To the design office

We run patrol and survey work for small harbours and want our own twin-drive uncrewed surface vessel: a small battery-electric boat with a camera and a radio mast. We would take 24 a year. It works in salt water, sun and chop; gear aboard our present boats sees about 3 g when they slam.

It must carry 30 kg of boxed instruments, changed between jobs, and run at 4 knots for two hours on a charge. We need 300 N of thrust from each drive to hold station in wind. Our packs and chargers are 51.2 V, and installed power is to be 2600 W. Whatever faces the water must meet IP67.

It has to fit a trailer bed 2.7 m long and 1.45 m wide, handles and drives included, and stand there on its own hull. Four people lift it by hand, so keep it below 125 kg without instruments. We work in water down to 0.6 m deep and will hit logs and sandbanks. A strike must not wreck a drive, and the crew should put it right on the beach with hand tools.

The camera must cover at least 300° round the boat, and from 15° below the horizon to 50° above it. Our antenna is 92 mm across, 622 mm long and weighs 0.95 kg, with two type N sockets in its foot. Its tip must stand at least 1.2 m above the water, and the crew must be able to change that height by 200 mm.

One button on the boat must stop everything that moves under power, while radio and video stay alive.

We know your house as a general boat and equipment builder: machining, welding, sheet metal, laminating, plastics forming and moulding, joinery, printing and electronics, with foundries, forges, gear cutters, extruders and finishers within reach.

Regards,
Harbour Survey Operations

**Design reasoning**

## What the sea and the crew ask for

Four cases size the boat:

- **Thrust.** 300 N at each propeller, 553 mm below the drive's tilt pivot: 166 N·m.
- **Strike.** The drive has to give way before its steering tube bends.
- **Slamming.** 3 g on packs, instruments and camera.
- **Lifting.** 550 N on one handle, twice a quarter of a 112 kg boat.

Two 51.2 V, 30 Ah packs hold 3.07 kWh. Using 80% gives about 2.5 h at 1 kW.

## Two hulls, two steered pods

| Choice | Taken | Also weighed | Why it loses |
|---|---|---|---|
| Hull | two hulls, each about 0.35 m wide at the water, centres 0.42 m off the middle | one hull, 0.70 m wide, with equal waterplane | roll stiffness goes with 0.42² + 0.35²/12 = 0.187 against 0.70²/12 = 0.041 |
| Steering | pods turn ±35° under fixed legs | fixed drives, steered by thrust difference | stopping one gives 300 N × 0.497 m = 149 N·m, but halves the thrust |
| Propeller drive | motor in the pod, direct | motor above, with shaft and bevel gears | gears and a shaft would fill the steering tube; the pod's motor is cooled by the sea |
| Shells | formed plastic sheet | glass laminate | 48 shells a year would each need lay-up and cure; forming repeats over two plugs |
| Access | the whole deck lifts off | hatches | each hull would need a sealed opening larger than a 330 × 175 mm pack |

Hull and deck together are 1,650 mm long. One pack lies in each hull, with a tray for 15 kg of instruments over it. Power gear and a radio box stand on rubber mounts on the bridge between the hulls.

## A drive that kicks up before it bends

Each leg swings between two 5 mm cheeks bolted through the transom. Thrust ahead presses its heel on a cross tube 224 mm below the pivot: 166/0.224 = 740 N.

A 10 mm acetal pin holds it against thrust astern. Two shear planes of 78.5 mm² at 55 MPa give 8.6 kN. At 50 mm from the pivot that is 430 N·m, 2.6 times the thrust moment. A strike at the skeg's sole, 0.74 m below the pivot, shears the pin at about 580 N with the propeller idle, and at 810 N against full thrust. The steering tube then sees at most 810 × 0.31 - 300 × 0.14 = 209 N·m at its lower bush; it yields at 270. The crew pushes in a new pin.

The pin also sets 20° and 40° for shallow water. At 60° the leg rests on it, with the pod about 0.2 m above keel level, so the boat stands on its keels.

## What each axis needs and gets

- **Propeller.** 8.2 N·m at 1,400 rpm is 1.2 kW. A 160 mm pitch advances 3.7 m/s, or 7.3 knots without slip, which leaves room for slip at 5 knots. A 6203 bearing takes the 300 N thrust; the front bearing floats.
- **Steering.** Bush friction is about 1.3 N·m. Water at 5 knots adds roughly 3.4 kPa × 0.04 m² × 0.05 m = 7 N·m. The worm motor gives 8 N·m × 72/18 = 32 N·m, about 30 after losses, at 45°/s, and holds without a brake. The stock is 25 mm stainless tube with a 15.4 mm bore, and the motor's leads run down it.
- **Pan.** 0.9 kg at 70 mm, brought to 60°/s in 0.1 s, asks 0.05 N·m. The joint gives 0.42.
- **Tilt.** 0.3 kg, 30 mm out of balance, asks 0.09 N·m, or 0.27 at 3 g. The same joint serves.
- **Mast.** A 25.4 mm tube slides in a 30 mm one and is clamped by a slit collar. 385 mm still overlap at full height.

## Keeping water out

The deck's skirt overlaps the hull by 30 mm. Forty M5 screws go into closed rivet nuts, so their holes don't leak. The 4 mm foam tape lies above the screws.

Each pod has two lip seals facing the water with grease between them, and O-rings at lid and tail. One clear dome covers the camera, so its joints need no seals. Its support stands dead astern, where the camera is never pointed.

## Materials for 24 boats a year

| Pieces | Material and process | What this asks of the shape |
|---|---|---|
| Hull, deck | ASA sheet, formed, trimmed, drilled in a jig | 1.2° draft; deck ridges R14; mean walls 4.2 and 3.8 mm |
| Dome | acrylic, formed | draft; screw holes countersunk inside |
| Bulkheads, floors, stringers, pads | marine plywood, routed | inside corners relieved for the cutter |
| Buoyancy | closed-cell foam, sawn | straight cuts, 28 litres |
| Cheeks, leg plates, trays, tabs, straps | 5052-H32, laser cut, bent where needed | one thickness per piece |
| Handles | 316 rod, bent | tapped ends |
| Stock, propeller shaft | 316, turned and ground | ground tracks for bushes, bearings and seals |
| Legs, mast tubes | 6061-T6 section, sawn | constant section |
| Pods, gimbal joints, dome base | 6061-T6, turned | seats bored together |
| Head bases, leg blocks | 6061-T6, milled | pockets from one side |
| Pinion, wheel | 42CrMo4, hobbed | run-out beside the teeth |
| Propellers | A356, investment cast | one wax die per hand |
| Trim pin | acetal, turned | plain 10 mm shank where it shears |
| Head covers, fairings, camera and mast fittings | PA12, sintered | free forms without tools; the head cover is painted to close its pores |

Motors, packs, converters, radio, bearings, seals, pumps and connectors are bought.

## Power that can be stopped

Both packs feed a 125 A fuse, an isolator and a contactor. Propellers, steering and gimbal lie behind the contactor. Radio, video, bilge pumps and the radio box's fan branch off ahead of it. The stop button and a watchdog both open its coil.

On that branch alone, pumps and fan would run on after a stop. A relay on the safety board therefore feeds them, 2 × 2.5 + 0.1 = 5.1 A, and its coil is held through the stop button. The watchdog leaves this relay closed, so a boat whose autopilot fails still pumps.

One hybrid cable runs to each drive, with a hanging loop for the tilt. A slip ring carries the camera's leads through the pan axis. Antenna leads hang in drip loops that pay out as the mast rises. Bilge hoses run from a pump in each hull to an outlet in the tunnel.

## Building and opening it

1. Screw on the bow handles. Glue the plywood frame on the bench, then bond it and the foam into the hull.
2. Fit rivet nuts, tabs, pumps, side handles, cheeks and the mast's lower tube, then packs, trays and wiring.
3. Lay the foam tape, hang the wired deck above the hull, plug it in, lower it and tighten the seam.
4. Hang the finished drives, then fit the propellers and the rest of the mast.

For service, the drive and antenna plugs come off, the seam screws come out and the deck rises 300 mm on its leads before it is unplugged. Nothing in the seam is glued to both shells.

## Against the brief

| Target | Verdict |
|---|---|
| 2.7 × 1.45 m | met: 2.44 m with drives raised (2.00 m lowered), 1.30 m over handles |
| Stands on its hull | met with drives raised |
| Below 125 kg | to be weighed: the parts add up to about 112 kg |
| Four-person lift | to be tested: the handle's tapped end sees 275 N × 32 mm / 85 mm³ = 104 MPa against 205 yield, but the formed skin behind it is unproven |
| 30 kg of instruments | provided for as 2 × 15 kg; trays to be tested at 3 g |
| 3 g slamming | to be tested throughout: the camera's drum swings about 3.3 mm, with 5 mm to its support but only 3.5 mm to the dome's base, so the support's arm has to be made stiffer |
| 4 knots for 2 h | to be tested; about 5 knots and 2.5 h estimated |
| 300 N per drive | missed when holding station, since the boat would rear (first weak spot below); the motors' thrust is to be tested |
| 51.2 V, 2600 W | met within 1% by rating: 2 × 1200 + 2 × 60 + 2 × 48 = 2616 W for propellers, steering and gimbal; draw with losses to be measured |
| 0.6 m of water | to be tested; about 0.5 m estimated at rest. At the 12° of pitch that thrust may bring, the skegs reach down about 0.6 m and can touch, so thrust must be held lower in such shallow water; how much lower has to be worked out |
| Strike and beach repair | running ahead: calculated, to be tested; running astern: missed, since the cross tube, and a second one 126 mm below the pivot, block the leg and nothing gives way. The drive must hold full thrust ahead yet give way before its steering tube bends; how, and the leg's room to swing forward before it meets the transom, have to be worked out |
| Camera cover | travel met: 340°, -20 to +60°; view to be tested, since the mast's collar hides about 6° and the antenna about 8° on the port quarter, the drive heads hide about 15° on each quarter from about 12° down, and the camera's support shades the last degrees astern. Whether 300° stay clear at 15° down has to be worked out; if not, the camera must stand higher |
| Antenna | met: tip about 1.4 m above water at its lowest, 250 mm of travel |
| One-button stop | met by the circuit: propellers, steering, camera, bilge pumps and the radio box's fan stop, while radio and video stay fed. A leaking boat then fills while stopped: the buyer has to be asked whether the pumps may run on. The box's heat without its fan is to be tested |
| IP67 | outside connectors are rated; seam, dome, drives and bilge outlets to be tested |
| Salt water and sun | not shown: the pods carry anodes, but the bare trim tabs lie under water on stainless bolts and need their own, as do the legs' lower ends, which plastic bushes part from the pods; the closed hull's heat in the sun has to be worked out |

**Weak spots, all still open:**

- Full thrust from rest would pitch the boat with about 600 N × 0.37 m = 220 N·m. The hulls right at most about 170. The autopilot therefore takes 3 s to build thrust and eases off beyond 12°. Holding station asks more: wind acts about 0.7 m above the propellers, so 600 N × 0.7 m = 420 N·m. For that the hulls must be longer, with the packs further forward; whether the 0.26 m that the trailer bed leaves is enough, and what the length weighs, have to be worked out.
- The boat floats about 5° bow up when empty, and 2° when loaded. Fixed trim tabs help only under way; at rest the packs must move forward, by roughly 0.4 m to level the empty boat, and only longer hulls have room for that.
- Changing instruments means forty screws. Either each tray gets a sealed hatch, or the buyer agrees to the screws, and has to be asked.
- The radio box is only IP54, so a flooded hull would reach it; it needs a sealed case, cooled through its walls. Whether the foam floats a flooded boat is not shown, and must be calculated before release.

## Still rearing, and still rigid astern

The model that follows has the short hulls and the fixed cross tubes. These two hold up its release, along with the other open points, the hulls first, because both forming plugs wait for their length.

design.py (build123d, millimetres) builds the pieces and their assembly, and ends with product, the parts list, where each made piece names the folder of its shop programs. Its other words: bodies: what moves as one, the first standing still; joins: how the copies of a body hold; joints: a tree, each at 0 in the pose drawn; holds_by: the pair that keeps a setting, or hand, or load; stops: copies that meet at the end of a range; couples: gears, screws, belts and cables; cables: drawn only; order: each copy with the way it comes from, and how far; show: about six seconds of the product at work; comes_out: pulls right out; yearly: how many are made in a year; spec: the ratings, loads, sizes and flows of such a product; drives: what moves each axis; tools: tool points with their payload. Part 1 of 5:

FILE: design.py
"""Uncrewed surface vessel: a twin-hull boat with two electric transom drives, a camera dome and a radio mast.

The transom is at x = 0 and the bows point to -x; port is -y; it floats, and its skegs reach down to z = 0.
"""

import functools
from math import acos, asin, atan2, cos, degrees, hypot, pi, radians, sin, sqrt, tan

from build123d import *


UP = (Align.CENTER, Align.CENTER, Align.MIN)
DOWN = (Align.CENTER, Align.CENTER, Align.MAX)
SIDES = (-1, 1)  # port, starboard
FAR = 3000  # a trimming block reaches past everything
PITCH = {3: 0.5, 4: 0.7, 5: 0.8, 6: 1, 8: 1.25, 10: 1.5}  # ISO 261
PANEL_PITCH = 1.5  # the threads of glands and sockets, EN 60423
CLEAR = {3: 3.4, 4: 4.5, 5: 5.5, 6: 6.6, 8: 9, 10: 11}  # ISO 273, medium
LEAD_IN = 0.5
DOWEL_GRIP = 0.02  # a dowel that nothing else keeps is pressed, with retaining compound, into a hole reamed so much under
BED = 0.15  # sealant or glue between a shell and what sits on it

LENGTH = 1650
HALF_BEAM = 622
WALL, DECK_WALL = 4.2, 3.8  # means; forming may leave half as much near the rims, and what is fixed there suits any such wall
DRAFT = 1.2  # of all upright walls
SHEER_R, SHEER_X = 2620, -275  # the sides are arcs in plan, widest at this x
TUNNEL_HALF, TUNNEL_TAPER = 222, 0.03  # at the transom; it narrows toward the bows
NOTCH_X = -1400  # front of the bridge between the two bows
TUNNEL_Z, TUNNEL_R = 631, 40
SKIRT_Z, SEAM_Z, RIM_Z = 644, 657, 674  # the deck's lower edge, the row of screws, the hull's upper edge
TRIM = 12  # formed beyond the edge and cut off
SEAM_GAP = 3.2  # takes up what the two shells differ by
SEAM_STEP = DECK_WALL + SEAM_GAP
EDGE_R, HOLLOW_R = 14, 20  # of the ridges and of the valley round the house: the tightest that the formed sheet keeps
BILGE_R = 20  # of the hull's keels, chines and corners
RIM_R, SWELL_Z = 7.5, (652, 662)  # under the skirt the hull's corners swell to follow the deck's, so that the seam's gap is even
KEEL_FLAT = 3  # between the two rounds of each keel
STATION_0, STATION_STEP = 20, 168
KEEL_Z = [240, 240, 240, 240, 240, 240, 240, 243, 253, 284, 350]  # from the transom to the stem
CHINE_Z = [322, 323, 326, 333, 351, 383, 422, 460, 493, 518, 537]
SHOULDER = dict(x=-330, y=610, z=706, radius=2650, run=0.9)  # a cone that runs in by `run` for each mm that it rises
SIDE_DECK = dict(x=-350, y=505, z=811, radius=2550, run=4)
AFT_SLOPE = dict(x=0, z=746, slope=39, radius=3600)  # crowned across, rising toward the bows
AFT_DECK = dict(x=-119, z=850, slope=9, radius=2600)
ROOF_Z, ROOF_KNUCKLE_X = 1036, -685
ROOF_NOSE, ROOF_R = (-1700, 615), 5000
HOUSE_CORNER = (-270, 368, 849)
HOUSE_SIDE, HOUSE_BACK = (-0.13, 1, 0.32), (1.4, 0, 1)  # the ways that these faces look
BOW_PEAK, BOW_FACET, PEAK_BACK = (-1394, 260, 840), (-0.14, -0.9, 1), (0.25, 0, 1)  # the peak of each bow, and the ways that its inner and aft facets look
TROUGH_AT, TROUGH_FLOOR, TROUGH_R = (NOTCH_X, 0, 782), (-0.25, 0, 1), 30  # the foredeck between the facets
DIP_AT, DIP_FLOOR = (-1290, 300, 800), (-0.14, 0.15, 1)  # the side deck dips behind each peak

# ---- Seam, handles and deck fittings
SEAM_AFT, SEAM_PITCH, SEAM_COUNT = 230, 135, 13  # along each side; the first screw lies aft of the widest place
SEAM_TRANSOM_Y, SEAM_BRIDGE_Y, SEAM_BOW_X = (75, 225, 420, 560), 80, (-1470, -1580)
RIVET_NUT_D, RIVET_NUT_HEAD, RIVET_NUT_L, RIVET_NUT_BORE = 7, (10, 2), 20, 18  # closed, so that no water passes
SEAL_Z, SEAL_T = (663, 673), 4  # the foam tape in the seam, above the screws, where it is squeezed by a third
SPARE_ALONG, SPARE_Z = (-95, 335, 765), 630  # fixing points under the seam, shut by their screws

# Bent rods with tapped ends; each handle's feet suit the curve of the face that it stands on
HANDLE = dict(rod=10, bend=12, thread=6, tap=14, washer=1.6, rise=34, span=130, curve=SHEER_R)
LUG = dict(rod=8, bend=10, thread=5, tap=9, washer=1, rise=25, span=84, curve=AFT_SLOPE["radius"])  # on the aft slope
BOW_LUG = dict(LUG, rise=23, span=44, curve=SHEER_R)
HANDLE_Z, HANDLE_ALONG = 595, (48, 545)  # ahead of the widest place
BOW_LUG_ALONG, BOW_LUG_Z, AFT_LUG_Y, AFT_LUG_UP = 1228, 637, 444, 118
HANDLE_PLATE, HANDLE_PLATE_TOP = (44, 120, 3), 28  # bonded behind each foot, it spreads the lift over the skin
LUG_PLATE, LUG_PLATE_TOP = (12, 44, 3), 7  # behind each lug: how far it passes the feet, its height and thickness

# ---- Trim tabs, which hold the bows down, and their stays; the tabs lie under water
TAB_Y, TAB_Z, TAB, TAB_R, TAB_CORNER_R = 343, 277, (222, 100, 2), 4, 20
TAB_FLANGE, TAB_BOLT_AT = 32, (26, 20)
TAB_BED = 0.3  # sealant takes up the formed skin's waviness beside the bilge
STAY = dict(rod=10, bend=20, thread=6, tap=14, washer=1.6, rise=28)
STAY_Z, STAY_OUT = 540, 206  # its ends, on the transom and on the tab

GNSS_AFT_UP, GNSS_FORE_X = 47, -1232  # up the aft deck, and on the roof's arc
GNSS_D, GNSS_H, GNSS_STEM = 26, 42, (12, 32)
WEDGE_D, WEDGE_MID = 28, 8  # the pair that stands each stub upright

PANEL_Z = 696  # the row of sockets across the deck's transom
DRIVE_SOCKET_Y, STOP_Y, COAX_Y, CHARGE_Y, ISOLATOR_Y, VENT_Y = 338, -292, (-252, -222), -184, -131, 230
DRAIN_AT, OUTLET_AT = (278, 284), (-75, 560)  # y, z on the transom and x, z in the tunnel
# Each fitting seals on the gasket that comes under its flange, which is left off
FITTINGS = {  # thread and its length; the (diameter, height) of each step of what stands before the wall
    "Drive socket": (24, 18, [(32, 3), (26, 12)]),
    "Stop button": (22, 40, [(29.5, 11), (16, 9), (30, 19)]),
    "Coax socket": (16, 16, [(22, 3), (18, 8), (20, 22), (11, 12)]),  # type N, with its plug
    "Charge socket": (20, 22, [(28, 3), (25, 18)]),
    "Isolator": (22, 30, [(38, 45)]),  # its body stands inside, and its key outside
    "Vent": (12, 12, [(17, 7)]),
    "Drain plug": (16, 14, [(26, 3), (18, 8)]),
    "Bilge outlet": (26, 14, [(38, 3)]),  # for 19 mm hose
    "Cable gland": (20, 13, [(27, 5), (20, 6), (25, 16)]),
}
FITTING_BORE = {"Bilge outlet": 16, "Cable gland": 13.5}
PANEL_NUT_H, PANEL_NUT_WALL, PANEL_PLAY = 5, 2.5, 0.3
DRIVE_PLUG = [(32, 18), (28, 26)]

# ---- Frames, floors and foam
PLY, FLOOR_PLY, PAD_PLY = 9, 12, 18
FRAME_GAP, ROUTED_R = 1, 15  # the fillet of adhesive round each frame; the corners of its windows
BULKHEAD_STATIONS, WINDOW_Y = (4, 7), ((255, 530), (240, 360))
BEAM_Z, BEAM_HALF, LIMBER, WINDOW_TOP = 722, 300, 45, 610
PAD_Y, PAD_Z, PUMP_PAD_Y, PUMP_PAD_Z = (335, 580), (467, 647), (298, 402), 312
KNEE, KNEE_HOLES = [(-90, 630), (-300, 420)], [(-125, 440, 130), (-260, 365, 70), (-355, 355, 55)]  # the stringer's upper edge; x, z and diameter of its windows
BEAM_HOLES, BEAM_HOLE_Z, SILL_HOLE_Y, SILL_HOLE = (5, 70, 45), 679, (285, 375), (342, 60)  # they lighten the bulkheads: count, pitch, diameter; z, diameter
PAD_WINDOW, PAD_WINDOW_Z = (50, 100), 415  # lightens the strip that carries the pump
PAD_TENONS, FORE_TENON = ((490, 535), (585, KNEE[0][1])), (345, 375)  # of each stringer, from z to z
MORTISE_PLAY, RELIEF_R = 0.2, 6  # the router's round corner is sunk beside each shoulder
FLOOR_Z, FLOOR_Y, FLOOR_NOSE, TONGUE_Y, FLOOR_POCKET = 398, (220, 420), (-1075, 380), (272, 334), 3
TONGUE_OUT, FOAM_CLEAR = 12, 2  # a floor's tongue beyond its bulkhead, and the aft block behind the tongue
BATTERY, BATTERY_AT, BATTERY_PLAY, FLOOR_WINDOW = (330, 175, 220), (-865, 315), 0.2, (270, 115)  # the pocket is routed to the measured pack
POLE, POLE_AT = (16, 14), (120, 62)  # each terminal's diameter and height; where the two stand on the lid
BOOT, BOOT_GRIP, BOOT_SPOUT, LEAD_Z, LEAD_WAY = (24, 25), 0.4, (14, 34), 644, 20  # over each terminal; its lead runs aft through the bulkhead
STRAP_T, STRAP_W, STRAP_FOOT, STRAP_R, STRAP_Y, STRAP_PLAY = 2, 25, 30, 2, 30, 2
STRAP_PAD, STRAP_PAD_X, STRAP_GAP = (40, 25, 4), 135, 2.7  # foam pads take up the pack's height
WOOD_INSERT = (10, 10, 7.5)  # over its thread, length, pilot hole
AFT_FOAM, AFT_FOAM_Z = (240, 237, 160), 345
BOW_FOAM, BOW_FOAM_AT, BOW_FOAM_TAPER = (240, 160, 125), (215, 520), 26
PUMP, PUMP_Z, PUMP_LUG = (60, 85), 282, (94, 3, 26)
PUMP_SCREW_Y, PUMP_SCREW_Z = 38, 335
HOSE_TAIL, CLAMP_BAND, CLAMP_WORM = (19, 22), (9, 0.7), (9, 20)  # on pump and outlet, for 19 mm hose; a DIN 3017 clamp holds the hose on each

# ---- Payload trays, one over each pack
PAYLOAD_KG, PAYLOAD_Z, PAYLOAD_T, PAYLOAD_R = 15, 659, 1.5, 2
PAYLOAD_SKIRT, PAYLOAD_PLAY = 58, 1  # the skirts hold the pack's top from both sides
PAYLOAD_TAB, PAYLOAD_BOLT_AT = (150, 36), (45, 20)
PAYLOAD_HOLE, PAYLOAD_GRID, PAYLOAD_GRID_X = 48, (58, 58, 5, 2), -70  # they lighten the floor, ahead of the terminals
LASH_AT, LASH_SLOT, WEBBING, BUCKLE = (120, 68), (32, 5), (25, 1), (32, 40, 12)

# ---- Power tray and electronics box
BOND_NUT, BUFFER = (38, 1.5, 12, 9), (20, 15, 7)  # base and barrel; rubber and stud
TRAY, TRAY_X, TRAY_FEET = (370, 290, 2), -440, (170, 130)
BOX, BOX_X, BOX_FEET = (300, 230, 100), -900, (115, 90)
BOX_WALL, BOX_LID, BOX_BOSS, BOX_POST = 2.5, 20, 3, 7
BOX_ENTRY, BOX_ENTRY_PITCH, BOX_ENTRY_Z, BOX_ENTRIES = 9, 14, 68, 14
FAN, FAN_BORE, FAN_HUB, FAN_SCREW_AT, FILTER = (60, 15), 56, 26, 25, (64, 9)
FAN_Z, FILTER_X = 42, 85  # air comes in at the front, and leaves to starboard
CHASSIS = (254, 200, 2)
UNIT_INSET, UNIT_TAP, STUD = 9, 6, (7, 9)
TRAY_UNITS = {  # length, width, height; place; terminals
    "Main fuse": ((110, 36, 30), (-120, -40), 2),
    "Contactor": ((80, 60, 58), (105, -100), 3),
    "Fuse block": ((90, 50, 32), (135, -30), 4),
    "Negative bar": ((150, 36, 28), (-100, 8), 6),
    "Converter 24 V": ((74, 74, 32), (115, 100), 3),
    "Converter 12 V": ((74, 74, 32), (25, 100), 3),
    "Converter 5 V": ((60, 44, 22), (135, 28), 2),
    "Charge fuse": ((56, 24, 22), (0, -35), 2),
    "Service fuse": ((56, 24, 22), (40, 10), 2),
    "Fuse box 24 V": ((80, 36, 30), (-85, 56), 4),
    "Fuse box 12 V": ((110, 36, 30), (-95, 108), 6),
    "Deck socket": ((190, 36, 30), (-60, -88), 14),
}
DECK_PLUG, PLUG_FLANGE, PLUG_TONGUE = (140, 36, 44), (180, 6), (110, 22, 14)  # its seat lies beside the socket's terminals
PLUG_SCREW_X, PLUG_KEY, PLUG_PLAY, PLUG_LEADS = 80, 7, 0.2, 10
BOX_UNITS = {
    "Video computer": ((104, 92, 36), (-52, -42), 3),
    "Radio": ((100, 66, 24), (-54, 52), 4),
    "Autopilot": ((82, 44, 30), (56, -70), 6),
    "Network switch": ((48, 40, 18), (36, -18), 5),
    "Satellite receiver": ((46, 40, 14), (94, -18), 3),
}
BOARD, BOARD_R, BOARD_AT, BOARD_HOLES, BOARD_LIFT = (96, 60, 1.6), 3, (56, 50), (43, 25), 8
BOARD_TERMINAL_Y = (-15.75, -5.25, 5.25, 15.75)  # supply, contactor coil and the two pumps, along the aft edge
BOARD_TERMINAL_X, BOARD_HEADER_X, BOARD_FAN_Y = 34, -33, 5  # the fan's lead ends beside the header

# ---- Transom brackets and legs
DRIVE_Y = 497
PIVOT_X, PIVOT_Z = 20, 740  # aft of the transom, before the head's lower edge: the head swings over the deck, and the deck still lifts off
LEG_LEAN, LEG_AT = 6.5, (164, -13)  # the top of the steering axis, from the pivot
PLATE_T, CHEEK_R, CHEEK_GAP = 5, 7, 58  # the gap takes the leg, its plates, the bushes' flanges and the paint
CHEEK_Z, CHEEK_REACH, CHEEK_FOOT, CHEEK_CORNER_R, CHEEK_RELIEF = (470, 640), 124, 51, 8, 3  # its body, under the ear
CHEEK_BOLT_Z, CHEEK_BOLT_OUT, CHEEK_HOLE = (520, 616), 39, 8.2
STOP_AT, TIE_AT, PIN_AT = (40, -224), (6, -126), (34, -37)  # x and z from the pivot: the thrust rod, the cheeks' tie and the lock pin
TRIM_STEP, TRIM_HOLE_COUNT, TRIM_RANGE = 20, 4, 65  # running, two steps for shallow water, and clear of the water
TRIM_PIN, TRIM_PIN_NECK, TRIM_PIN_HOLE, TRIM_RING = (10, 76), 6, 10.2, (8, 1.5)  # it shears at 8.6 kN, or 430 N m
KNOB_D, KNOB_SEAT, KNOB_THREAD, KNOB_STUD = 32, 18, (8, 14.5), 13  # DIN 319 ball knob
SPACER_D, SPACER_PLAY, SPACER_BORE, TRIM_BUSH = 12, 0.05, 8.2, (12, 14, 6, 20, 1)  # bore, outside, length, flange and its thickness
LEG, LEG_WALL, LEG_R = (75, 45, 400), 3, 4  # its lower end lies under water, in the lee of the transom
LEG_SCREW_X, LEG_SCREW_IN, LEG_BOLT_Z = 24, 22, -205
EAR = [(-179, 26, 12), (-151, 26, 12), (-151, -2, 2.5), (-114, -2, 8)]  # of cheek and leg plate, in the leg's x and z: round the pivot, and under the head
LEG_PLATE, LEG_PLATE_FOOT = [(-114, -82, 15), (-36, -82, 8), (-36, -10, 4), (36, -10, 4)], -240
LEG_PLATE_BROW, LEG_PLATE_HEEL_Z = (-168, -58, 20), -188  # the ends of its sloping front
LEG_PLATE_WINDOW = (-76, -128, 44)  # lightens it behind the cheek: x, z and diameter
BLOCK, BLOCK_R, BLOCK_SCREW_AT = (68.6, 38.7, 32), 2, (25, 12)
BASE_DOWEL, BASE_DOWEL_X, DOWEL_PILOT, DOWEL_SLOT = (4, 12), 29, (3.8, 8), (5.5, 4.05)  # two set the head's base on the leg, one in a hole and one in a slot
STOCK_D, STOCK_TUBE, STOCK_TOP, STOCK_PLAY, STOCK_WAY = 25, (25.4, 5), 64, 0.03, 26  # it yields at 270 N m
STOCK_NECK, STOCK_TAPER, STOCK_TIP = 24, (18, 19.8), (22.4, 3)  # the wheel's seat; tapers of 15 degrees lead into the bushes and the seal
STOCK_KEY, STOCK_KEY_DEEP, STOCK_CLIP = (5, 20), (3, 2.3), (22.9, 1.2, 31)  # DIN 6885 A 5 x 5 x 20 and DIN 471 24 x 1.2
STOCK_BUSH, STOCK_SEAL, THRUST_WASHER = (25, 28, 21.5, 35, 1.5), (25, 35, 7), (26, 42, 1.5)
LEAD_BUSH = (12.4, 15.4, 9, 20, 1.5)  # shields the leads from the top of the stock

# ---- Drive heads; z = 0 is the top of the leg
HEAD_X, HEAD_H, HEAD_WIDEST, HEAD_SIDE_R = (-149, 96), 245, (-37, 88), 265
HEAD_CORNER_R, HEAD_TOP_R = 10, 7
GRIP, GRIP_Z = (22, 80, 20), 218  # depth, width and height of the hand hold
HEAD_SCREW_X, HEAD_SCREW_Z = (-131, -83, -35, 13, 61), 5.5
COVER_WALL, COVER_PLAY, COVER_LEDGE, RIM_CORNER_R = 2.5, 0.2, 6.3, 16
COVER_MOUTH, COVER_LAND, COVER_RAMP = 4, 5, (8.2, 11)  # the rim's thickness at the screws and at the cord, and the slope between
BASE_H, BASE_FLOOR, BASE_RIM, BASE_POCKET_R, BASE_STEP = 18, 3.5, 13, 7, 8
ISLAND, ISLAND_X = (116, 44), -23  # carries the seal, the leg's screws, the stop pin and the pinion's bush
CORD, CORD_Z, GROOVE = 3, 14, (4, 2.2)  # the cover's seal; its groove's width and depth
GLAND_AT, HEAD_VENT_X, BONDED_SEAL = (-107, 0), 64, (5.7, 9, 1)  # the gland hangs between the leg's plates; a seal lies under each screw that passes the base
MODULE, WHEEL_TEETH, PINION_TEETH, BACKLASH, PRESSURE_ANGLE = 1.5, 72, 18, 0.1, 20
GEAR_W, GEAR_H, WHEEL_HUB, PINION_HUB, PINION_PIN_Z = 12, 26, 36, 22, 19
SECTOR_HALF, SECTOR_BACK_R = 57.5, 20  # the wheel keeps only the teeth that the steering uses
PINION_BUSH, PINION_JOURNAL, PINION_SEAT = (16, 18, 6, 24, 1), 6.5, 7
STEER_RANGE, STEER_STOP, STOP_PIN, STOP_PIN_R, STOP_PIN_IN = 35, 40, (8, 24), 40, 11
STOP_PIN_PILOT = (7.7, 12)  # drilled ahead of the reamer
POST_X, POST_H, POST_STUD, POST_IN, BRIDGE_T, BRIDGE_X = (-98, 70), 30, 8, 8, 4, (-108, 76)
BRIDGE_NOTCH = 22  # in its front edge, for the drive's cable
GEARBOX, GEARBOX_Y, GEARBOX_PILOT, GEARBOX_SCREW_R = (64, 84, 62), 12, (24, 3), 20
WORM_MOTOR, WORM_MOTOR_AT, WORM_SHAFT, PINION_PIN = (48, 82), (30, 38), (10, 32), (4, 20)
STEER_RING, STEER_RING_Z, STEER_READER, READER_GAP = (41, 13), 48, (12, 30, 11), 1
HEAD_UNITS = {"Speed controller": ((96, 28, 64), (-2, -48), 6), "Steering driver": ((40, 24, 50), (-76, -46), 4)}

# ---- Pods
POD_DROP, POD_D, POD_Z = 540, 128, (-36, 116)
POD_MOTOR = dict(d=115, stack=50, long=63, gap_d=87, bore=72, rim=2.8, slots=24, poles=28, z=38)
AIR_GAP, ROTOR_PAST, HALL_BOARD, BOND_LINE = 0.6, 2, 2.5, 0.05
CHAMBER_D, WEB_Z, WEB_HOLES = 98, (16, 27), (22, 37)  # the web's four holes: diameter, and radius of their circle
SPIGOT_PLAY, ORING, ORING_GROOVE = 0.06, 3, 4
LID_D, LID_T, LID_SPIGOT, LID_RECESS, LID_SCREW_R, LID_BOSS = 122, 4, 10, (84, 7), 55.5, 20
NOSE_Z, NOSE_R, NOSE_WALL, ANODE = -80, 48, 2.5, (44, 16)
TAIL_SPIGOT_Z, TAIL_ORING_Z, TAIL_SCREW_Z, TAIL_END, TAIL_D, TAIL_R = 96, 101, 110, 172, 48, 90
TAIL_MOUTH, TAIL_RAMP = 117, (104.3, 107)  # the O-ring passes clear of the screw holes, and is squeezed on a slope of 20 degrees
LID_LEAD = (99.6, 2.2)
TAIL_BORE, TAIL_SEAT_Z, TAIL_FLOOR_D = 96, 138, 62
FRONT_BEARING, AFT_BEARING, SHAFT_SEAL = (15, 32, 9, 20.4), (17, 40, 12, 24.4), (17, 30, 7)  # 6002 and 6203: bore, outside, width, inner ring
FRONT_FLOAT = 0.4  # the front bearing slides, so that the aft one alone takes the thrust
CIRCLIP, SEAL_SPACE = (16.2, 1, 22.5), 2  # DIN 471 17 x 1; grease between the seals, whose lips both face the water
RETAINER, RETAINER_SCREW_R, ACCESS_D = (59, 34, 2), 25, 9
HUB_BORE, HUB_WALL, HUB_WEB, HUB_BOSS, HUB_END, HUB_PIN, HUB_PIN_Z = 20, 4, 8, 32, 112, (6, 30), 102
SHAFT_COLLAR, PROP_BORE, SHAFT_END, DRIVE_PIN, DRIVE_PIN_Z, PIN_SLOT_R = 23, 14, 238, (5, 36), 179, 1
PROP_D, PROP_PITCH, PROP_Z, PROP_HUB, PROP_PLAY, BLADE_EDGE, BLADE_ROOT_R = 250, 160, (174, 222), 46, 0.2, 1.2, 3
BLADE = [(14, 40, 13), (35, 48, 8.5), (60, 60, 6), (85, 60, 4.4), (105, 48, 3.2), (118, 30, 2.4), (124.5, 12, 1.8)]  # radius, chord, thickness
FLANGE_D, FLANGE_T, FLANGE_HUB, FLANGE_SCREW_R, FLANGE_SINK = 52, 6, (31, 14), 20, 5.5
FLANGE_RING, STOCK_PILOT = (25, 2), 3
FAIRING, FAIRING_FOOT, FAIRING_FLARE, FAIRING_WALL = (-30, 20, 84), (-36, 31, 104), (80, 115), 2.5  # nose, half thickness, tail
SKEG_ROOT, SKEG_TIP, SKEG_FOOT = (-20, 7, 104), (104, 3, 164), (-36, 114, 56, 8)
SKEG_SCREW_Z, SKEG_SCREW_TURN = (-21, 21), 16  # either side of the fin, where the wall is thick

# ---- Camera dome; z = 0 is the roof
DOME_X, DOME_D, DOME_TOP, DOME_WALL = -545, 258, 292, 3
DOME_BASE_D, DOME_FLOOR, DOME_RING, DOME_SCREWS = 266, 4, (268, 13), 8
DOME_SPIGOT, DOME_SPIGOT_H, DOME_SCREW_UP, DOME_HOLE, DOME_ORING = (250.8, 231), 18, 6, 5, (247, 13.5)
DOME_HOLE_SINK = 7  # from inside, so that the O-ring passes no sharp edge
DOME_CLEAR = 0.3  # between the acrylic and the flange under it or the ring round it
DOME_BOLT_R, GASKET, GASKET_SQUEEZE, BACKING_T, ROOF_HOLE = 119.5, (262, 216, 2), 0.3, 2, 32
DRUM_X, DRUM_D, DRUM_Z, DRUM_R, DRUM_WALL = -28, 168, (16, 209), 22, 2  # the camera's body, which pans as a whole
DRUM_PORT, DRUM_PLUG, DRUM_PORT_AT = 26, (32, 2), (146, -22)  # the way to the camera's lead, and its plug; height and bearing
DRUM_NECK, DRUM_WINDOW = 80, (52, 46)  # the hole round the pan joint; the lens's slot, which runs up into it: width and lower end
DRUM_POST_Y, DRUM_SCREW_AT = (46, 58), (7, 52)  # the yoke's two posts, which carry it
PORTAL_X, PORTAL_HALF, PORTAL_TOP, PORTAL_PLATE = (61, 85), 24, 230, 6  # the dark column behind the drum, and its arm
PORTAL_WEB, PORTAL_DUCT, PORTAL_FOOT = (5, 12), 8, (39, 40, 10)  # thickness and depth of the arm's two webs; depth of the leads' duct
PORTAL_SEAT, PORTAL_FLOOR = 58, 2.5  # the webs' bore round the pan joint, and the floor that ties them
PORTAL_SCREW_X, PORTAL_SCREW_Y, PORTAL_HOLE, LEAD_LANES = (69, 92), 32, 11, (15, 11, -10, -13, -16)
TILT_Z, TILT_Y, CAMERA, CAMERA_BACK, LENS = 102, 64, (60, 46, 46), 6, (40, 46)
PAN_RANGE, TILT_RANGE = 170, (-20, 60)
TILT_PEG, TILT_PEG_UP, TILT_HORN, TILT_OVERRUN = (18, 54), 40, (42, 10, 6), 1  # the tilt's stops: a peg on the yoke, and two horns on the cradle
# One joint serves for pan and tilt; z runs from its back to its output
JOINT_D, JOINT_L, JOINT_CAP, JOINT_SCREW_R = 56, 40, (7, 1.5), 18
JOINT_MOTOR = dict(d=50, stack=14, long=22, gap_d=35, bore=26, rim=1.6, slots=18, poles=20, z=12)
JOINT_BEARING, JOINT_BEARING_Z, JOINT_BORE, JOINT_LEAD = (12, 21, 5, 14.9), 2, 6, (5, 30)  # 6801
JOINT_BEARING_GRIP = 0.01  # K7, in the housing
JOINT_RING, JOINT_READER, HUB_Z, HUB_T, HUB_HALF, SHAFT_FLAT = (20, 3), (10, 14, 3.5), 46, 9, 13, 5.2
HUB_NOTCH = (3.2, 0.7)  # across the flat: the set screw's tip hangs the hub in it
ARM_T, ARM_R, ARM_HOLE_Z, CRADLE_X, CAMERA_SCREW_AT = 5, 26, 160, -28, (-20, 7)
DOME_UNITS = {"Gimbal controller": ((44, 70, 20), (-50, 0), 5), "Camera injector": ((56, 24, 16), (-14, -52), 3)}
SLIP_RING, SLIP_EARS, SLIP_SCREW_X, SLIP_ROTOR = (22, 26), (44, 10, 2.4), 17.5, (8, 4)  # on top of the portal; its rotor reaches into the pan shaft
DESICCANT, DESICCANT_AT = (60, 30, 10), (-20, 52)

# ---- Mast
MAST_Y, SADDLE_Z, SADDLE_OUT = -382, 565, 37
SADDLE, SADDLE_FLOOR, SADDLE_CAP, SADDLE_SPLIT, SADDLE_BOLT_AT = (56, 130), 6, 20, 2, (21, 42)
LOWER_TUBE, LOWER_TOP, UPPER_TUBE, UPPER_TOP = (30, 2), 1140, (25.4, 2), 1432
TUBE_PLUG = (3, 12, 0.5)  # head, shank and its oversize
MAST_TRAVEL, COLLAR_PLAY = (-100, 150), 0.06  # the screws take up the play
COLLAR_Z, COLLAR_RIM, COLLAR_R, SLEEVE, SLEEVE_Z = (1078, 1178), 80, 9, (76, 82), (1090, 1154)  # the rubber sleeve lies between the collar's two rims
COLLAR_WALL, COLLAR_SLIT, COLLAR_GRIP, COLLAR_POCKETS = 5, 2, 14, (12, 15)  # the pockets take each screw's head and its nut
COLLAR_SCREW_OUT, COLLAR_SCREW_Z = 25, (1110, 1163)
SLEEVE_GRIP = 2  # the sleeve's free bore is so much smaller than its seat
TIE, TIE_HEAD, TIE_Z = (4.8, 1.3), (8, 6, 7), (870, 990)  # round the lower tube and the antenna's leads
ANTENNA_D, ANTENNA_L, ANTENNA_Z, ANTENNA_OUT, ANTENNA_BEARING = 92, 622, 1400, 80, 193
BRACKET_T, BRACKET_W, BRACKET_DROP, BRACKET_R, BRACKET_TIP, BRACKET_NOSE_R = 6, 56, 74, 8, 117, 18
U_BOLT_Z, U_BOLT_LEG, U_BOLT_BAND = (1339, 1365), 30, (10, 3)
N_PLUG, N_HOLE, N_PLUG_X, ANTENNA_SCREW_Y = (21, 34), 25, 16, 17  # type N, MIL-STD-348; the coupling nuts turn in the holes

# ---- Cables
WIRE = {"25 mm2": 10, "16 mm2": 8, "10 mm2": 6.5, "6 mm2": 4, "2.5 mm2": 3.5, "twin": 5, "three-core": 5, "data": 4, "coax": 5, "thin": 3, "gimbal": 2.5,
        "drive power": 11, "drive signal": 7, "hybrid": 13, "hose": 24}  # outer diameters
BEND = 3.3  # diameters to each bend's radius
DRIVE_LOOP = (70, 75, 115)  # each drive's cable hangs aft and inboard of its gland, and aft of its plug, with slack for the tilt
BIGHT, BIGHT_W = 170, 80  # the deck's leads loop up into the house, and reach their plugs with the deck 300 above the hull
DROP_X, PART_X, PUMP_LEAD_X = -125, -660, -52  # where leads sink to the sockets, part before the beam, and rise from the pumps

# ---- Standard parts
HEADS = {"ISO7380": {3: (5.7, 1.65), 4: (7.6, 2.2), 5: (9.5, 2.75), 6: (10.5, 3.3)}, "ISO4762": {3: (5.5, 3), 4: (7, 4), 5: (8.5, 5), 6: (10, 6)},
         "ISO4017": {8: (13, 5.3)}}
KEY = {3: 2, 4: 2.5, 5: 3, 6: 4}
NUTS = {5: (8, 4.7, 6.2), 6: (10, 5.2, 7), 8: (13, 6.8, 9.2), 10: (16, 8.4, 11.4)}  # ISO 7040: across flats, hexagon, whole height
WASHERS = {5: (5.3, 10, 1), 6: (6.4, 12, 1.6), 8: (8.4, 16, 1.6)}  # ISO 7089
LARGE_WASHERS = {5: (5.3, 15, 1.2), 6: (6.4, 18, 1.6), 8: (8.4, 24, 2), 10: (10.5, 30, 2.5)}  # ISO 7093
TAPPED = dict(leg=14, base=10, post=9.5, cover=9, flange=7.3, skeg=9.5, lid=9.5, anode=14, tail=6.8, retainer=9.5, dome=6.5, roof=10, cap=6)  # depths of blind threads
INSERTS = {3: 4, 4: 6}  # lengths of the heat-set inserts
SCREWS = {  # those in metal threads go in with thread locker, unless a locking nut holds them
    "Seam screw": ("ISO7380", 5, 20), "Handle screw": ("ISO4762", 6, 20), "Lug screw": ("ISO4762", 5, 16), "Cheek bolt": ("ISO4017", 8, 45), "Pivot bolt": ("ISO4017", 8, 85),
    "Strap screw": ("ISO7380", 5, 12), "Pump screw": ("WOOD", 4, 20), "Mount screw": ("ISO7380", 6, 8), "Box screw": ("ISO7380", 6, 14),
    "Lid screw": ("ISO4762", 4, 30), "Tray screw": ("ISO7380", 4, 8), "Chassis screw": ("ISO7380", 4, 8), "Board screw": ("ISO7380", 3, 5),
    "Spare screw": ("ISO7380", 5, 10), "Payload bolt": ("ISO7380", 5, 20), "Fan screw": ("ISO4762", 4, 25), "Filter screw": ("ISO7380", 4, 8), "Plug screw": ("ISO4762", 4, 12),
    "Leg screw": ("ISO7380", 6, 20), "Block screw": ("ISO7380", 6, 14), "Leg bolt": ("ISO4762", 6, 70),
    "Tab bolt": ("ISO7380", 5, 20), "Tab screw": ("ISO7380", 6, 14), "Stay screw": ("ISO4762", 6, 35),
    "Base screw": ("ISO4762", 5, 20), "Cover screw": ("ISO7380", 4, 12), "Bridge screw": ("ISO7380", 5, 10),
    "Gearbox screw": ("ISO7380", 5, 10), "Driver screw": ("ISO7380", 4, 10),
    "Flange screw": ("ISO4762", 5, 12), "Pod lid screw": ("ISO10642", 4, 12), "Tail screw": ("ISO10642", 4, 10), "Retainer screw": ("ISO4762", 4, 10),
    "Anode screw": ("ISO4762", 6, 20), "Skeg screw": ("ISO7380", 5, 16),
    "Dome bolt": ("ISO4762", 5, 16), "Dome screw": ("ISO7380", 4, 14), "Portal screw": ("ISO10642", 4, 10), "Controller screw": ("ISO10642", 4, 10),
    "Joint screw": ("ISO7380", 3, 10), "Cap screw": ("ISO7380", 3, 8), "Hub screw": ("ISO4026", 3, 8), "Camera screw": ("ISO4762", 3, 10),
    "Saddle bolt": ("ISO4762", 6, 100), "Collar screw": ("ISO4762", 5, 25), "Antenna screw": ("ISO7380", 6, 16),
}


# ---- Ways of building that many pieces share

FLIP = Rot(180, 0, 0)
AFT = Rot(0, 90, 0)  # lays a piece's z along x


def rod(d, z0, z1, mode=Mode.ADD):
    """A cylinder along z, at each of the current places."""
    with Locations((0, 0, min(z0, z1))):
        Cylinder(d / 2, abs(z1 - z0), align=UP, mode=mode)


def slab(x, y, z, mode=Mode.ADD):
    """A block between two limits on each axis."""
    with Locations((min(x), min(y), min(z))):
        Box(abs(x[1] - x[0]), abs(y[1] - y[0]), abs(z[1] - z[0]), align=Align.MIN, mode=mode)


def hexagon(flats, z0, z1, mode=Mode.ADD):
    with BuildSketch(Plane.XY.offset(z0)) as sketch:
        RegularPolygon(flats / 2, 6, major_radius=False)
    extrude(sketch.sketch, z1 - z0, mode=mode)


def drill(places, d, deep, over=1):
    """Holes that go in against each place's z."""
    with Locations(*places):
        rod(d, over, -deep, Mode.SUBTRACT)


def core_depth(d, deep):
    """How far the tap drill goes under a blind thread."""
    return deep + 2.5 * PITCH[d]


def tap(places, d, deep):
    """Blind threads with the rest of their drilled holes."""
    drill(places, d, deep)
    drill(places, d - PITCH[d], core_depth(d, deep))


def countersink(places, d, deep):
    """Clearance holes for ISO 10642 screws."""
    drill(places, CLEAR[d], deep)
    with Locations(*places):
        Cone(0.12 * d, 1.12 * d, d, align=DOWN, mode=Mode.SUBTRACT)


def groove(d, z0, z1):
    """A groove from outside, down to diameter d."""
    with BuildSketch(Plane.XY.offset(z0)) as ring:
        Circle(d)
        Circle(d / 2, mode=Mode.SUBTRACT)
    extrude(ring.sketch, z1 - z0, mode=Mode.SUBTRACT)


def outline(points, plane=Plane.XY):
    """A sketch through corners (x, y); (x, y, r) is a rounded one."""
    with BuildSketch(plane) as sketch:
        area = sum(a[0] * b[1] - a[1] * b[0] for a, b in zip(points, [*points[1:], points[0]]))
        Polygon(*[p[:2] for p in points][::1 if area > 0 else -1], align=None)
        for x, y, r in (p for p in points if len(p) > 2):
            fillet(sketch.vertices().sort_by_distance((x, y))[0], r)
    return sketch.sketch


def stepped(z, *seats, bore=False):
    """A contour of (diameter, z) that starts at z and runs along seats (diameter, end); each proud corner has a lead-in."""
    out, points = -1 if bore else 1, []
    for k, (d, end) in enumerate(seats):
        a, b = (min(LEAD_IN, max(0, out * (d - seats[i][0]) / 4)) if 0 <= i < len(seats) else LEAD_IN for i in (k - 1, k + 1))
        points += [(d - 2 * a * out, z), (d, z + a)][a == 0:] + [(d, end - b), (d - 2 * b * out, end)][b == 0:]
        z = end
    return points


def turned(outside, inside=(), mode=Mode.ADD):
    """Revolves two contours of (diameter, z), each rising in z; (diameter, z, r) is reached by an arc that bulges outward."""
    inside = inside or [(0, outside[0][1]), (0, outside[-1][1])]
    with BuildSketch(Plane.XZ) as sketch:
        with BuildLine():
            for a, b in [*zip(outside, outside[1:]), *zip(inside, inside[1:]), (outside[0], inside[0][:2]), (outside[-1], inside[-1][:2])]:
                ends = (a[0] / 2, a[1]), (b[0] / 2, b[1])
                if len(b) > 2:
                    RadiusArc(*ends, -b[2])
                elif ends[0] != ends[1]:
                    Line(*ends)
        make_face()
    revolve(sketch.sketch, Axis.Z, mode=mode)


def facing(point, normal, along=None):
    """A place whose z looks along the normal."""
    return Plane(origin=point, z_dir=normal, x_dir=along).location


def at(points, z=0):
    """Upright places at points (x, y)."""
    return [Pos(p[0], p[1], z) for p in points]


def corners(x, y):
    return [(i * x, k * y) for i in SIDES for k in SIDES]


def around(count, r, start=0):
    """Points (x, y) on a circle."""
    return [(r * cos(radians(start + k * 360 / count)), r * sin(radians(start + k * 360 / count))) for k in range(count)]


def radial(count, d, z, start=0):
    """Places that look out of a cylinder about z."""
    return [Rot(0, 0, start + k * 360 / count) * Pos(d / 2, 0, z) * AFT for k in range(count)]


def lifted(places, by):
    """The same places, moved along their z."""
    return [p * Pos(0, 0, by) for p in places]


def behind(places, by):
    """Places on the far face of a wall, looking the other way."""
    return [p * FLIP for p in lifted(places, -by)]


def within(frames, places):
    """Each of the places in each of the frames."""
    return [frame * place for frame in frames for place in places]


def spot(place, *point):
    """A point of a place, in the frame that the place is given in."""
    return (place * Pos(point)).position


def way(place, direction=(0, 0, 1)):
    return spot(place, *direction) - place.position


def head_up(place):
    """The same place, turned about its z until its y looks up."""
    return facing(place.position, way(place), Vector(0, 0, 1).cross(way(place)))


# ---- Hull and deck

LEAN = tan(radians(DRAFT))
SHEER_Y = HALF_BEAM - SHEER_R


def facet(point, normal, inset=0):
    """The plane of a flat outer face, moved in by inset."""
    return Plane(origin=Vector(point) - Vector(normal).normalized() * inset, z_dir=normal)


def beyond(*planes):
    """A block of all that lies outside each of the planes."""
    with BuildPart() as block:
        Box(2 * FAR, 2 * FAR, 2 * FAR)
        for plane in planes:
            split(bisect_by=plane, keep=Keep.TOP)
    return block.part


def cone(x, y, z, radius, run, inset):
    """An upright cone whose widest reach to starboard is y at height z."""
    low, high, r = KEEL_Z[0] - 50, ROOF_Z + 50, radius - inset * hypot(1, run)
    with BuildPart() as solid:
        with Locations((x, y - radius, low)):
            Cone(r - run * (low - z), r - run * (high - z), high - low, align=UP)
    return solid.part


def crown_place(x, z, slope, radius, y=0, up=0):
    """A place on a crowned face, `up` along its slope."""
    return Pos(x, 0, z) * Rot(0, slope, 0) * Pos(-up, 0, -radius) * Rot(-degrees(asin(y / radius)), 0, 0) * Pos(0, 0, radius)


def crown(x, z, slope, radius, inset):
    """All that lies under a crowned face."""
    with BuildPart() as solid:
        with Locations(crown_place(x, z, slope, radius) * Pos(0, 0, -radius) * Rot(0, 90, 0)):
            Cylinder(radius - inset, 2 * FAR)
    return solid.part


def roof(inset):
    """All that lies under the roof: flat beneath the dome, then an arc down to the bows."""
    aft, low = 100, TUNNEL_Z - 200
    with BuildPart() as solid:
        with BuildSketch(Plane.XZ):
            with BuildLine():
                Polyline(ROOF_NOSE, (ROOF_NOSE[0], low), (aft, low), (aft, ROOF_Z), (ROOF_KNUCKLE_X, ROOF_Z))
                RadiusArc((ROOF_KNUCKLE_X, ROOF_Z), ROOF_NOSE, -ROOF_R)
            make_face()
            if inset:
                offset(amount=-inset, kind=Kind.INTERSECTION)
        extrude(amount=2 * HALF_BEAM, both=True)
    return solid.part


def walls(inset, lean):
    """The flat upright walls of the starboard half: transom, stem, tunnel side and the front of the bridge."""
    return (facet((0, 0, SEAM_Z), (1, 0, lean), inset), facet((-LENGTH, 0, SEAM_Z), (-1, 0, lean), inset),
            facet((0, TUNNEL_HALF, SEAM_Z), (TUNNEL_TAPER, -1, lean), inset), facet((NOTCH_X, 0, SEAM_Z), (-1, 0, lean), inset))


def plan_block(inset, lean, corner):
    """The starboard half within its upright walls, with the notch between the bows."""
    transom, stem, tunnel, bridge = walls(inset, lean)
    with BuildPart() as notch:
        add(beyond(tunnel, bridge))
        fillet(notch.edges().sort_by_distance((NOTCH_X, TUNNEL_HALF, SEAM_Z))[0], corner)
    with BuildPart() as block:
        add(cone(SHEER_X, HALF_BEAM, SEAM_Z, SHEER_R, lean, inset))
        for plane in (transom, stem, Plane.XZ):
            split(bisect_by=plane, keep=Keep.BOTTOM)
        add(notch, mode=Mode.SUBTRACT)
    return block.part


@functools.cache
def deck_grown():
    """The deck's sharp core, grown by both radii: shrunk again, it has round ridges and a round valley."""
    with BuildPart() as house:
        add(roof(EDGE_R))
        for plane in (facet(HOUSE_CORNER, HOUSE_SIDE, EDGE_R), facet(HOUSE_CORNER, HOUSE_BACK, EDGE_R), Plane.XZ, facet(TROUGH_AT, (0, 0, -1))):
            split(bisect_by=plane, keep=Keep.BOTTOM)
        mirror(about=Plane.XZ)
        offset(amount=EDGE_R + HOLLOW_R, kind=Kind.ARC)
    with BuildPart() as trough:
        add(beyond(facet(BOW_PEAK, BOW_FACET, EDGE_R), facet(TROUGH_AT, TROUGH_FLOOR, EDGE_R)))
        fillet(trough.edges().sort_by_distance(BOW_PEAK)[0], TROUGH_R + EDGE_R)
    with BuildPart() as sky:
        add(beyond(facet(BOW_PEAK, PEAK_BACK, EDGE_R)))
        add(cone(**SIDE_DECK, inset=EDGE_R), mode=Mode.SUBTRACT)
    with BuildPart() as dip:
        add(beyond(facet(BOW_PEAK, PEAK_BACK, EDGE_R), facet(DIP_AT, DIP_FLOOR, EDGE_R)))
        fillet(dip.edges().sort_by_distance(BOW_PEAK)[0], TROUGH_R + EDGE_R)
    with BuildPart() as body:
        add(plan_block(EDGE_R, LEAN, TUNNEL_R - SEAM_STEP + EDGE_R))
        for skin in (cone(**SHOULDER, inset=EDGE_R), crown(**AFT_SLOPE, inset=EDGE_R), crown(**AFT_DECK, inset=EDGE_R)):
            add(skin, mode=Mode.INTERSECT)
        for hollow in (sky, dip, trough):
            add(hollow, mode=Mode.SUBTRACT)
        split(bisect_by=Plane.XY.offset(SKIRT_Z - TRIM - EDGE_R), keep=Keep.TOP)
        mirror(about=Plane.XZ)
        offset(amount=EDGE_R + HOLLOW_R, kind=Kind.ARC)
        add(house)
    return body.part


@functools.cache
def deck_body(inset=0):
    """The deck as a solid, before it is trimmed: its outside, or the room within it."""
    with BuildPart() as body:
        add(deck_grown())
        offset(amount=-HOLLOW_R - inset, kind=Kind.ARC)
        split(bisect_by=Plane.XY.offset(SKIRT_Z - TRIM), keep=Keep.TOP)
    return body.part


def side_y(x, z, inset=0):
    """Half breadth of the hull's outer side."""
    return SHEER_Y + sqrt((SHEER_R - SEAM_STEP - inset - LEAN * (SEAM_Z - z)) ** 2 - (x - SHEER_X) ** 2)


def tunnel_y(x, z, inset=0):
    """Half breadth of the tunnel."""
    return TUNNEL_HALF + TUNNEL_TAPER * x + SEAM_STEP + inset + LEAN * (SEAM_Z - z)


def station(k):
    """Its x, and (y, z) of the centres of the keel's outer round and of the chine's round."""
    x, keel = STATION_0 - k * STATION_STEP, KEEL_Z[k] + BILGE_R
    return x, Vector(tunnel_y(x, keel, BILGE_R) + KEEL_FLAT, keel), Vector(side_y(x, CHINE_Z[k], BILGE_R), CHINE_Z[k])


@functools.cache
def hull_body(inset=0):
    """Both hulls and their bridge as a solid, before it is trimmed: the outside, or the room within. A sharp core is grown by the ridges' radius."""
    high = RIM_Z + TRIM
    with BuildPart() as water:
        for x, keel, chine in map(station, range(len(KEEL_Z))):
            past, inboard, outboard, low = keel + (chine - keel) * 1.3, TUNNEL_HALF / 2, 2 * HALF_BEAM, KEEL_Z[0] - 100
            with BuildSketch(Plane.YZ.offset(x)):
                Polygon((inboard, low), (outboard, low), (outboard, past.Y), past, keel, (inboard, keel.Y), align=None)
        loft()
    with BuildPart() as tunnel:
        add(beyond(walls(SEAM_STEP + BILGE_R, -LEAN)[2], facet((0, 0, TUNNEL_Z), (0, 0, -1), BILGE_R)))
        fillet(tunnel.edges().sort_by_distance((0, TUNNEL_HALF, TUNNEL_Z))[0], TUNNEL_R + BILGE_R)
    with BuildPart() as rim:
        add(plan_block(SEAM_STEP + RIM_R, -LEAN, TUNNEL_R + RIM_R))
        mirror(about=Plane.XZ)
        offset(amount=RIM_R - inset, kind=Kind.ARC)
        slab((-FAR, FAR), (-FAR, FAR), (SWELL_Z[1], high), Mode.INTERSECT)
    with BuildPart() as body:
        add(plan_block(SEAM_STEP + BILGE_R, -LEAN, TUNNEL_R + BILGE_R))
        add(tunnel, mode=Mode.SUBTRACT)
        add(water, mode=Mode.SUBTRACT)
        mirror(about=Plane.XZ)
        split(bisect_by=Plane.XY.offset(high + BILGE_R), keep=Keep.BOTTOM)
        offset(amount=BILGE_R - inset, kind=Kind.ARC)
        split(bisect_by=Plane.XY.offset(SWELL_Z[0]), keep=Keep.BOTTOM)
        loft([body.faces().sort_by(Axis.Z)[-1], rim.faces().sort_by(Axis.Z)[0]], ruled=True)
        add(rim)
    return body.part


def on_side(side, along, z, deck=False):
    """A place on the outer side of the hull or of the deck's skirt, `along` mm ahead of the widest place."""
    lean, turn = LEAN if deck else -LEAN, along / SHEER_R
    r = SHEER_R - (0 if deck else SEAM_STEP) - lean * (z - SEAM_Z)
    return facing((SHEER_X - r * sin(turn), side * (SHEER_Y + r * cos(turn)), z), (-sin(turn), side * cos(turn), lean), (cos(turn), side * sin(turn), 0))


TRANSOM = Pos(-SEAM_STEP, 0, SEAM_Z) * Rot(0, DRAFT, 0)  # x looks aft out of the hull's transom
BAND = Pos(0, 0, SEAM_Z) * Rot(0, -DRAFT, 0)  # and out of the deck's


def on_transom(y, z, wall=TRANSOM):
    return wall * Pos(0, y, z - SEAM_Z) * AFT


def handle_feet(sizes):
    """The two feet of a handle, each square to the curved face."""
    r = sizes["curve"]
    return [Pos(0, 0, -r) * Rot(0, side * degrees(asin(sizes["span"] / 2 / r)), 0) * Pos(0, 0, r) for side in SIDES]


def on_roof_arc(x):
    """The place on the roof's arc at x, on the centreline."""
    a, b = Vector(ROOF_KNUCKLE_X, 0, ROOF_Z), Vector(ROOF_NOSE[0], 0, ROOF_NOSE[1])
    centre = (a + b) / 2 + (b - a).cross(Vector(0, 1, 0)).normalized() * sqrt(ROOF_R ** 2 - (b - a).length ** 2 / 4)
    return Pos(centre) * Rot(0, degrees(asin((x - centre.X) / ROOF_R)), 0) * Pos(0, 0, ROOF_R)


NUT_PROUD = RIVET_NUT_HEAD[1] + BED
SEAM = [*[on_side(side, k * SEAM_PITCH - SEAM_AFT, SEAM_Z, deck=True) for side in SIDES for k in range(SEAM_COUNT)],
        *[on_transom(side * y, SEAM_Z, BAND) for side in SIDES for y in SEAM_TRANSOM_Y],
        *[facing((NOTCH_X, side * SEAM_BRIDGE_Y, SEAM_Z), (-1, 0, LEAN)) for side in SIDES],
        *[facing((x, side * (TUNNEL_HALF + TUNNEL_TAPER * x), SEAM_Z), (TUNNEL_TAPER, -side, LEAN)) for side in SIDES for x in SEAM_BOW_X]]
SPARES = [on_side(side, along, SPARE_Z) for side in SIDES for along in SPARE_ALONG]
HULL_NUTS = lifted(SEAM, -SEAM_STEP) + SPARES

HANDLES = [on_side(side, along, HANDLE_Z) for side in SIDES for along in HANDLE_ALONG]
BOW_LUGS = [on_side(side, BOW_LUG_ALONG, BOW_LUG_Z) for side in SIDES]
AFT_LUGS = [crown_place(**AFT_SLOPE, y=side * AFT_LUG_Y, up=AFT_LUG_UP) * Rot(0, 0, 90) for side in SIDES]
HULL_FEET, BOW_FEET, DECK_FEET = within(HANDLES, handle_feet(HANDLE)), within(BOW_LUGS, handle_feet(BOW_LUG)), within(AFT_LUGS, handle_feet(LUG))
TABS = [TRANSOM * Pos(TAB_BED, side * TAB_Y, TAB_Z - SEAM_Z) for side in SIDES]
TAB_BOLTS = [Pos(TAB[2], side * TAB_BOLT_AT[0], TAB_BOLT_AT[1]) * AFT for side in SIDES]
STAY_SEAT, STAY_FOOT = Pos(0, 0, STAY_Z - TAB_Z) * AFT, Pos(STAY_OUT, 0, TAB[2])  # in the tab's frame
STUB_SEATS = [crown_place(**AFT_DECK, up=GNSS_AFT_UP), on_roof_arc(GNSS_FORE_X)]
STUB_SLOPES = [seat.orientation.Y for seat in STUB_SEATS]
STUBS = [Pos(seat.position) for seat in STUB_SEATS]
DOME = Pos(DOME_X, 0, ROOF_Z)
DOME_BOLTS = at(around(DOME_SCREWS, DOME_BOLT_R, 180 / DOME_SCREWS))
DECK_FITTINGS = {name: [on_transom(y, PANEL_Z, BAND) for y in row] for name, row in {
    "Drive socket": (-DRIVE_SOCKET_Y, DRIVE_SOCKET_Y), "Stop button": [STOP_Y], "Coax socket": COAX_Y, "Charge socket": [CHARGE_Y], "Vent": [VENT_Y]}.items()}
DECK_FITTINGS["Isolator"] = behind([on_transom(ISOLATOR_Y, PANEL_Z, BAND)], DECK_WALL + BED)
HULL_FITTINGS = {"Drain plug": [on_transom(side * DRAIN_AT[0], DRAIN_AT[1]) for side in SIDES],
                 "Bilge outlet": [facing((OUTLET_AT[0], side * tunnel_y(*OUTLET_AT), OUTLET_AT[1]), (TUNNEL_TAPER, -side, -LEAN)) for side in SIDES]}
CHEEK_BOLTS = [(DRIVE_Y + side * (CHEEK_GAP / 2 + CHEEK_BOLT_OUT), z) for side in SIDES for z in CHEEK_BOLT_Z]  # y, z
SADDLE_BOLTS = [(-MAST_Y + y, SADDLE_Z + z) for y, z in corners(*SADDLE_BOLT_AT)]
TRANSOM_BOLTS = [on_transom(side * y, z) for side in SIDES for y, z in CHEEK_BOLTS]
MAST_BOLTS = [on_transom(-y, z) for y, z in SADDLE_BOLTS]


def fitting_holes(fittings):
    return [(places, FITTINGS[name][0] + PANEL_PLAY) for name, places in fittings.items()]


HULL_HOLES = [(HULL_NUTS, RIVET_NUT_D), (HULL_FEET, CLEAR[6]), (BOW_FEET, CLEAR[5]), (TRANSOM_BOLTS, CLEAR[8]), (MAST_BOLTS + within(TABS, [STAY_SEAT]), CLEAR[6]),
              (within(TABS, lifted(TAB_BOLTS, -TAB[2])), CLEAR[5]), *fitting_holes(HULL_FITTINGS)]
DECK_HOLES = [(SEAM, CLEAR[6]), (DECK_FEET, CLEAR[5]), (lifted(STUBS, WALL), GNSS_STEM[0] + PANEL_PLAY), (within([DOME], DOME_BOLTS), CLEAR[5]),
              ([DOME], ROOF_HOLE), *fitting_holes(DECK_FITTINGS)]


def drill_shell(holes):
    with BuildPart(mode=Mode.PRIVATE) as drills:
        for places, d in holes:
            with Locations(*places):
                rod(d, WALL, -3 * WALL)
    add(drills, mode=Mode.SUBTRACT)


def make_hull():
    with BuildPart() as hull:
        add(hull_body())
        add(hull_body(WALL), mode=Mode.SUBTRACT)
        split(bisect_by=Plane.XY.offset(RIM_Z), keep=Keep.BOTTOM)
        drill_shell(HULL_HOLES)
    return hull.part


def make_deck():
    with BuildPart() as deck:
        add(deck_body())
        add(deck_body(DECK_WALL), mode=Mode.SUBTRACT)
        split(bisect_by=Plane.XY.offset(SKIRT_Z), keep=Keep.TOP)
        drill_shell(DECK_HOLES)
    return deck.part


def make_seam_strip():
    """Foam tape on the hull's rim, drawn before the deck's skirt squeezes it."""
    skirt, rim = (section(body, Plane.XY.offset(SEAL_Z[0])) for body in (deck_body(DECK_WALL), hull_body()))
    band = offset(skirt, SEAL_T - SEAM_GAP + 2 * LEAN * (SEAL_Z[0] - SEAM_Z)) - rim
    with BuildPart() as strip:
        extrude(band, SEAL_Z[1] - SEAL_Z[0], dir=(0, 0, 1))
    return strip.part


def handle_ends(sizes):
    """Each end stands on a washer."""
    return lifted(handle_feet(sizes), sizes["washer"])


STAY_ENDS = [*lifted([STAY_SEAT], STAY["washer"]), STAY_FOOT]


def rod_line(sizes, ends):
    """A bent rod's centre line: end, two corners, end."""
    return [ends[0].position, *[spot(end, 0, 0, sizes["rise"] - sizes["washer"]) for end in ends], ends[1].position]


def make_bent_rod(sizes, ends):
    with BuildPart() as bent:
        with BuildLine():
            FilletPolyline(*rod_line(sizes, ends), radius=sizes["bend"])
        with BuildSketch(Plane(ends[0])):
            Circle(sizes["rod"] / 2)
        sweep()
        tap(behind(ends, 0), sizes["thread"], sizes["tap"])
    return bent.part


def make_handle():
    return make_bent_rod(HANDLE, handle_ends(HANDLE))


def make_lug():
    """It lifts the deck, and ends the drive's tilt."""
    return make_bent_rod(LUG, handle_ends(LUG))


def make_bow_lug():
    return make_bent_rod(BOW_LUG, handle_ends(BOW_LUG))


def make_stay():
    return make_bent_rod(STAY, STAY_ENDS)


def make_trim_tab():
    """Its flange lies on the transom at x = 0."""
    long, wide, t = TAB
    with BuildPart() as tab:
        extrude(outline([(0, TAB_FLANGE), (0, 0, TAB_R + t), (long, 0), (long, t), (t, t, TAB_R), (t, TAB_FLANGE)], Plane.XZ), wide / 2, both=True)
        fillet(tab.edges().filter_by(Axis.Z).group_by(Axis.X)[-1], TAB_CORNER_R)
        fillet(tab.edges().filter_by(Axis.X).group_by(Axis.Z)[-1], TAB_R)
        drill(TAB_BOLTS, CLEAR[5], t)
        drill([STAY_FOOT], CLEAR[6], t)
    return tab.part


def make_wedge(slope):
    """Level on top; its underside lies on the sloping deck at the origin."""
    with BuildPart() as wedge:
        rod(WEDGE_D, -WEDGE_D, WEDGE_MID)
        split(bisect_by=Plane(Rot(0, slope, 0)), keep=Keep.TOP)
        rod(GNSS_STEM[0] + 2 * PANEL_PLAY, -WEDGE_D, WEDGE_MID, Mode.SUBTRACT)
    return wedge.part


def make_aft_wedge():
    return make_wedge(STUB_SLOPES[0])
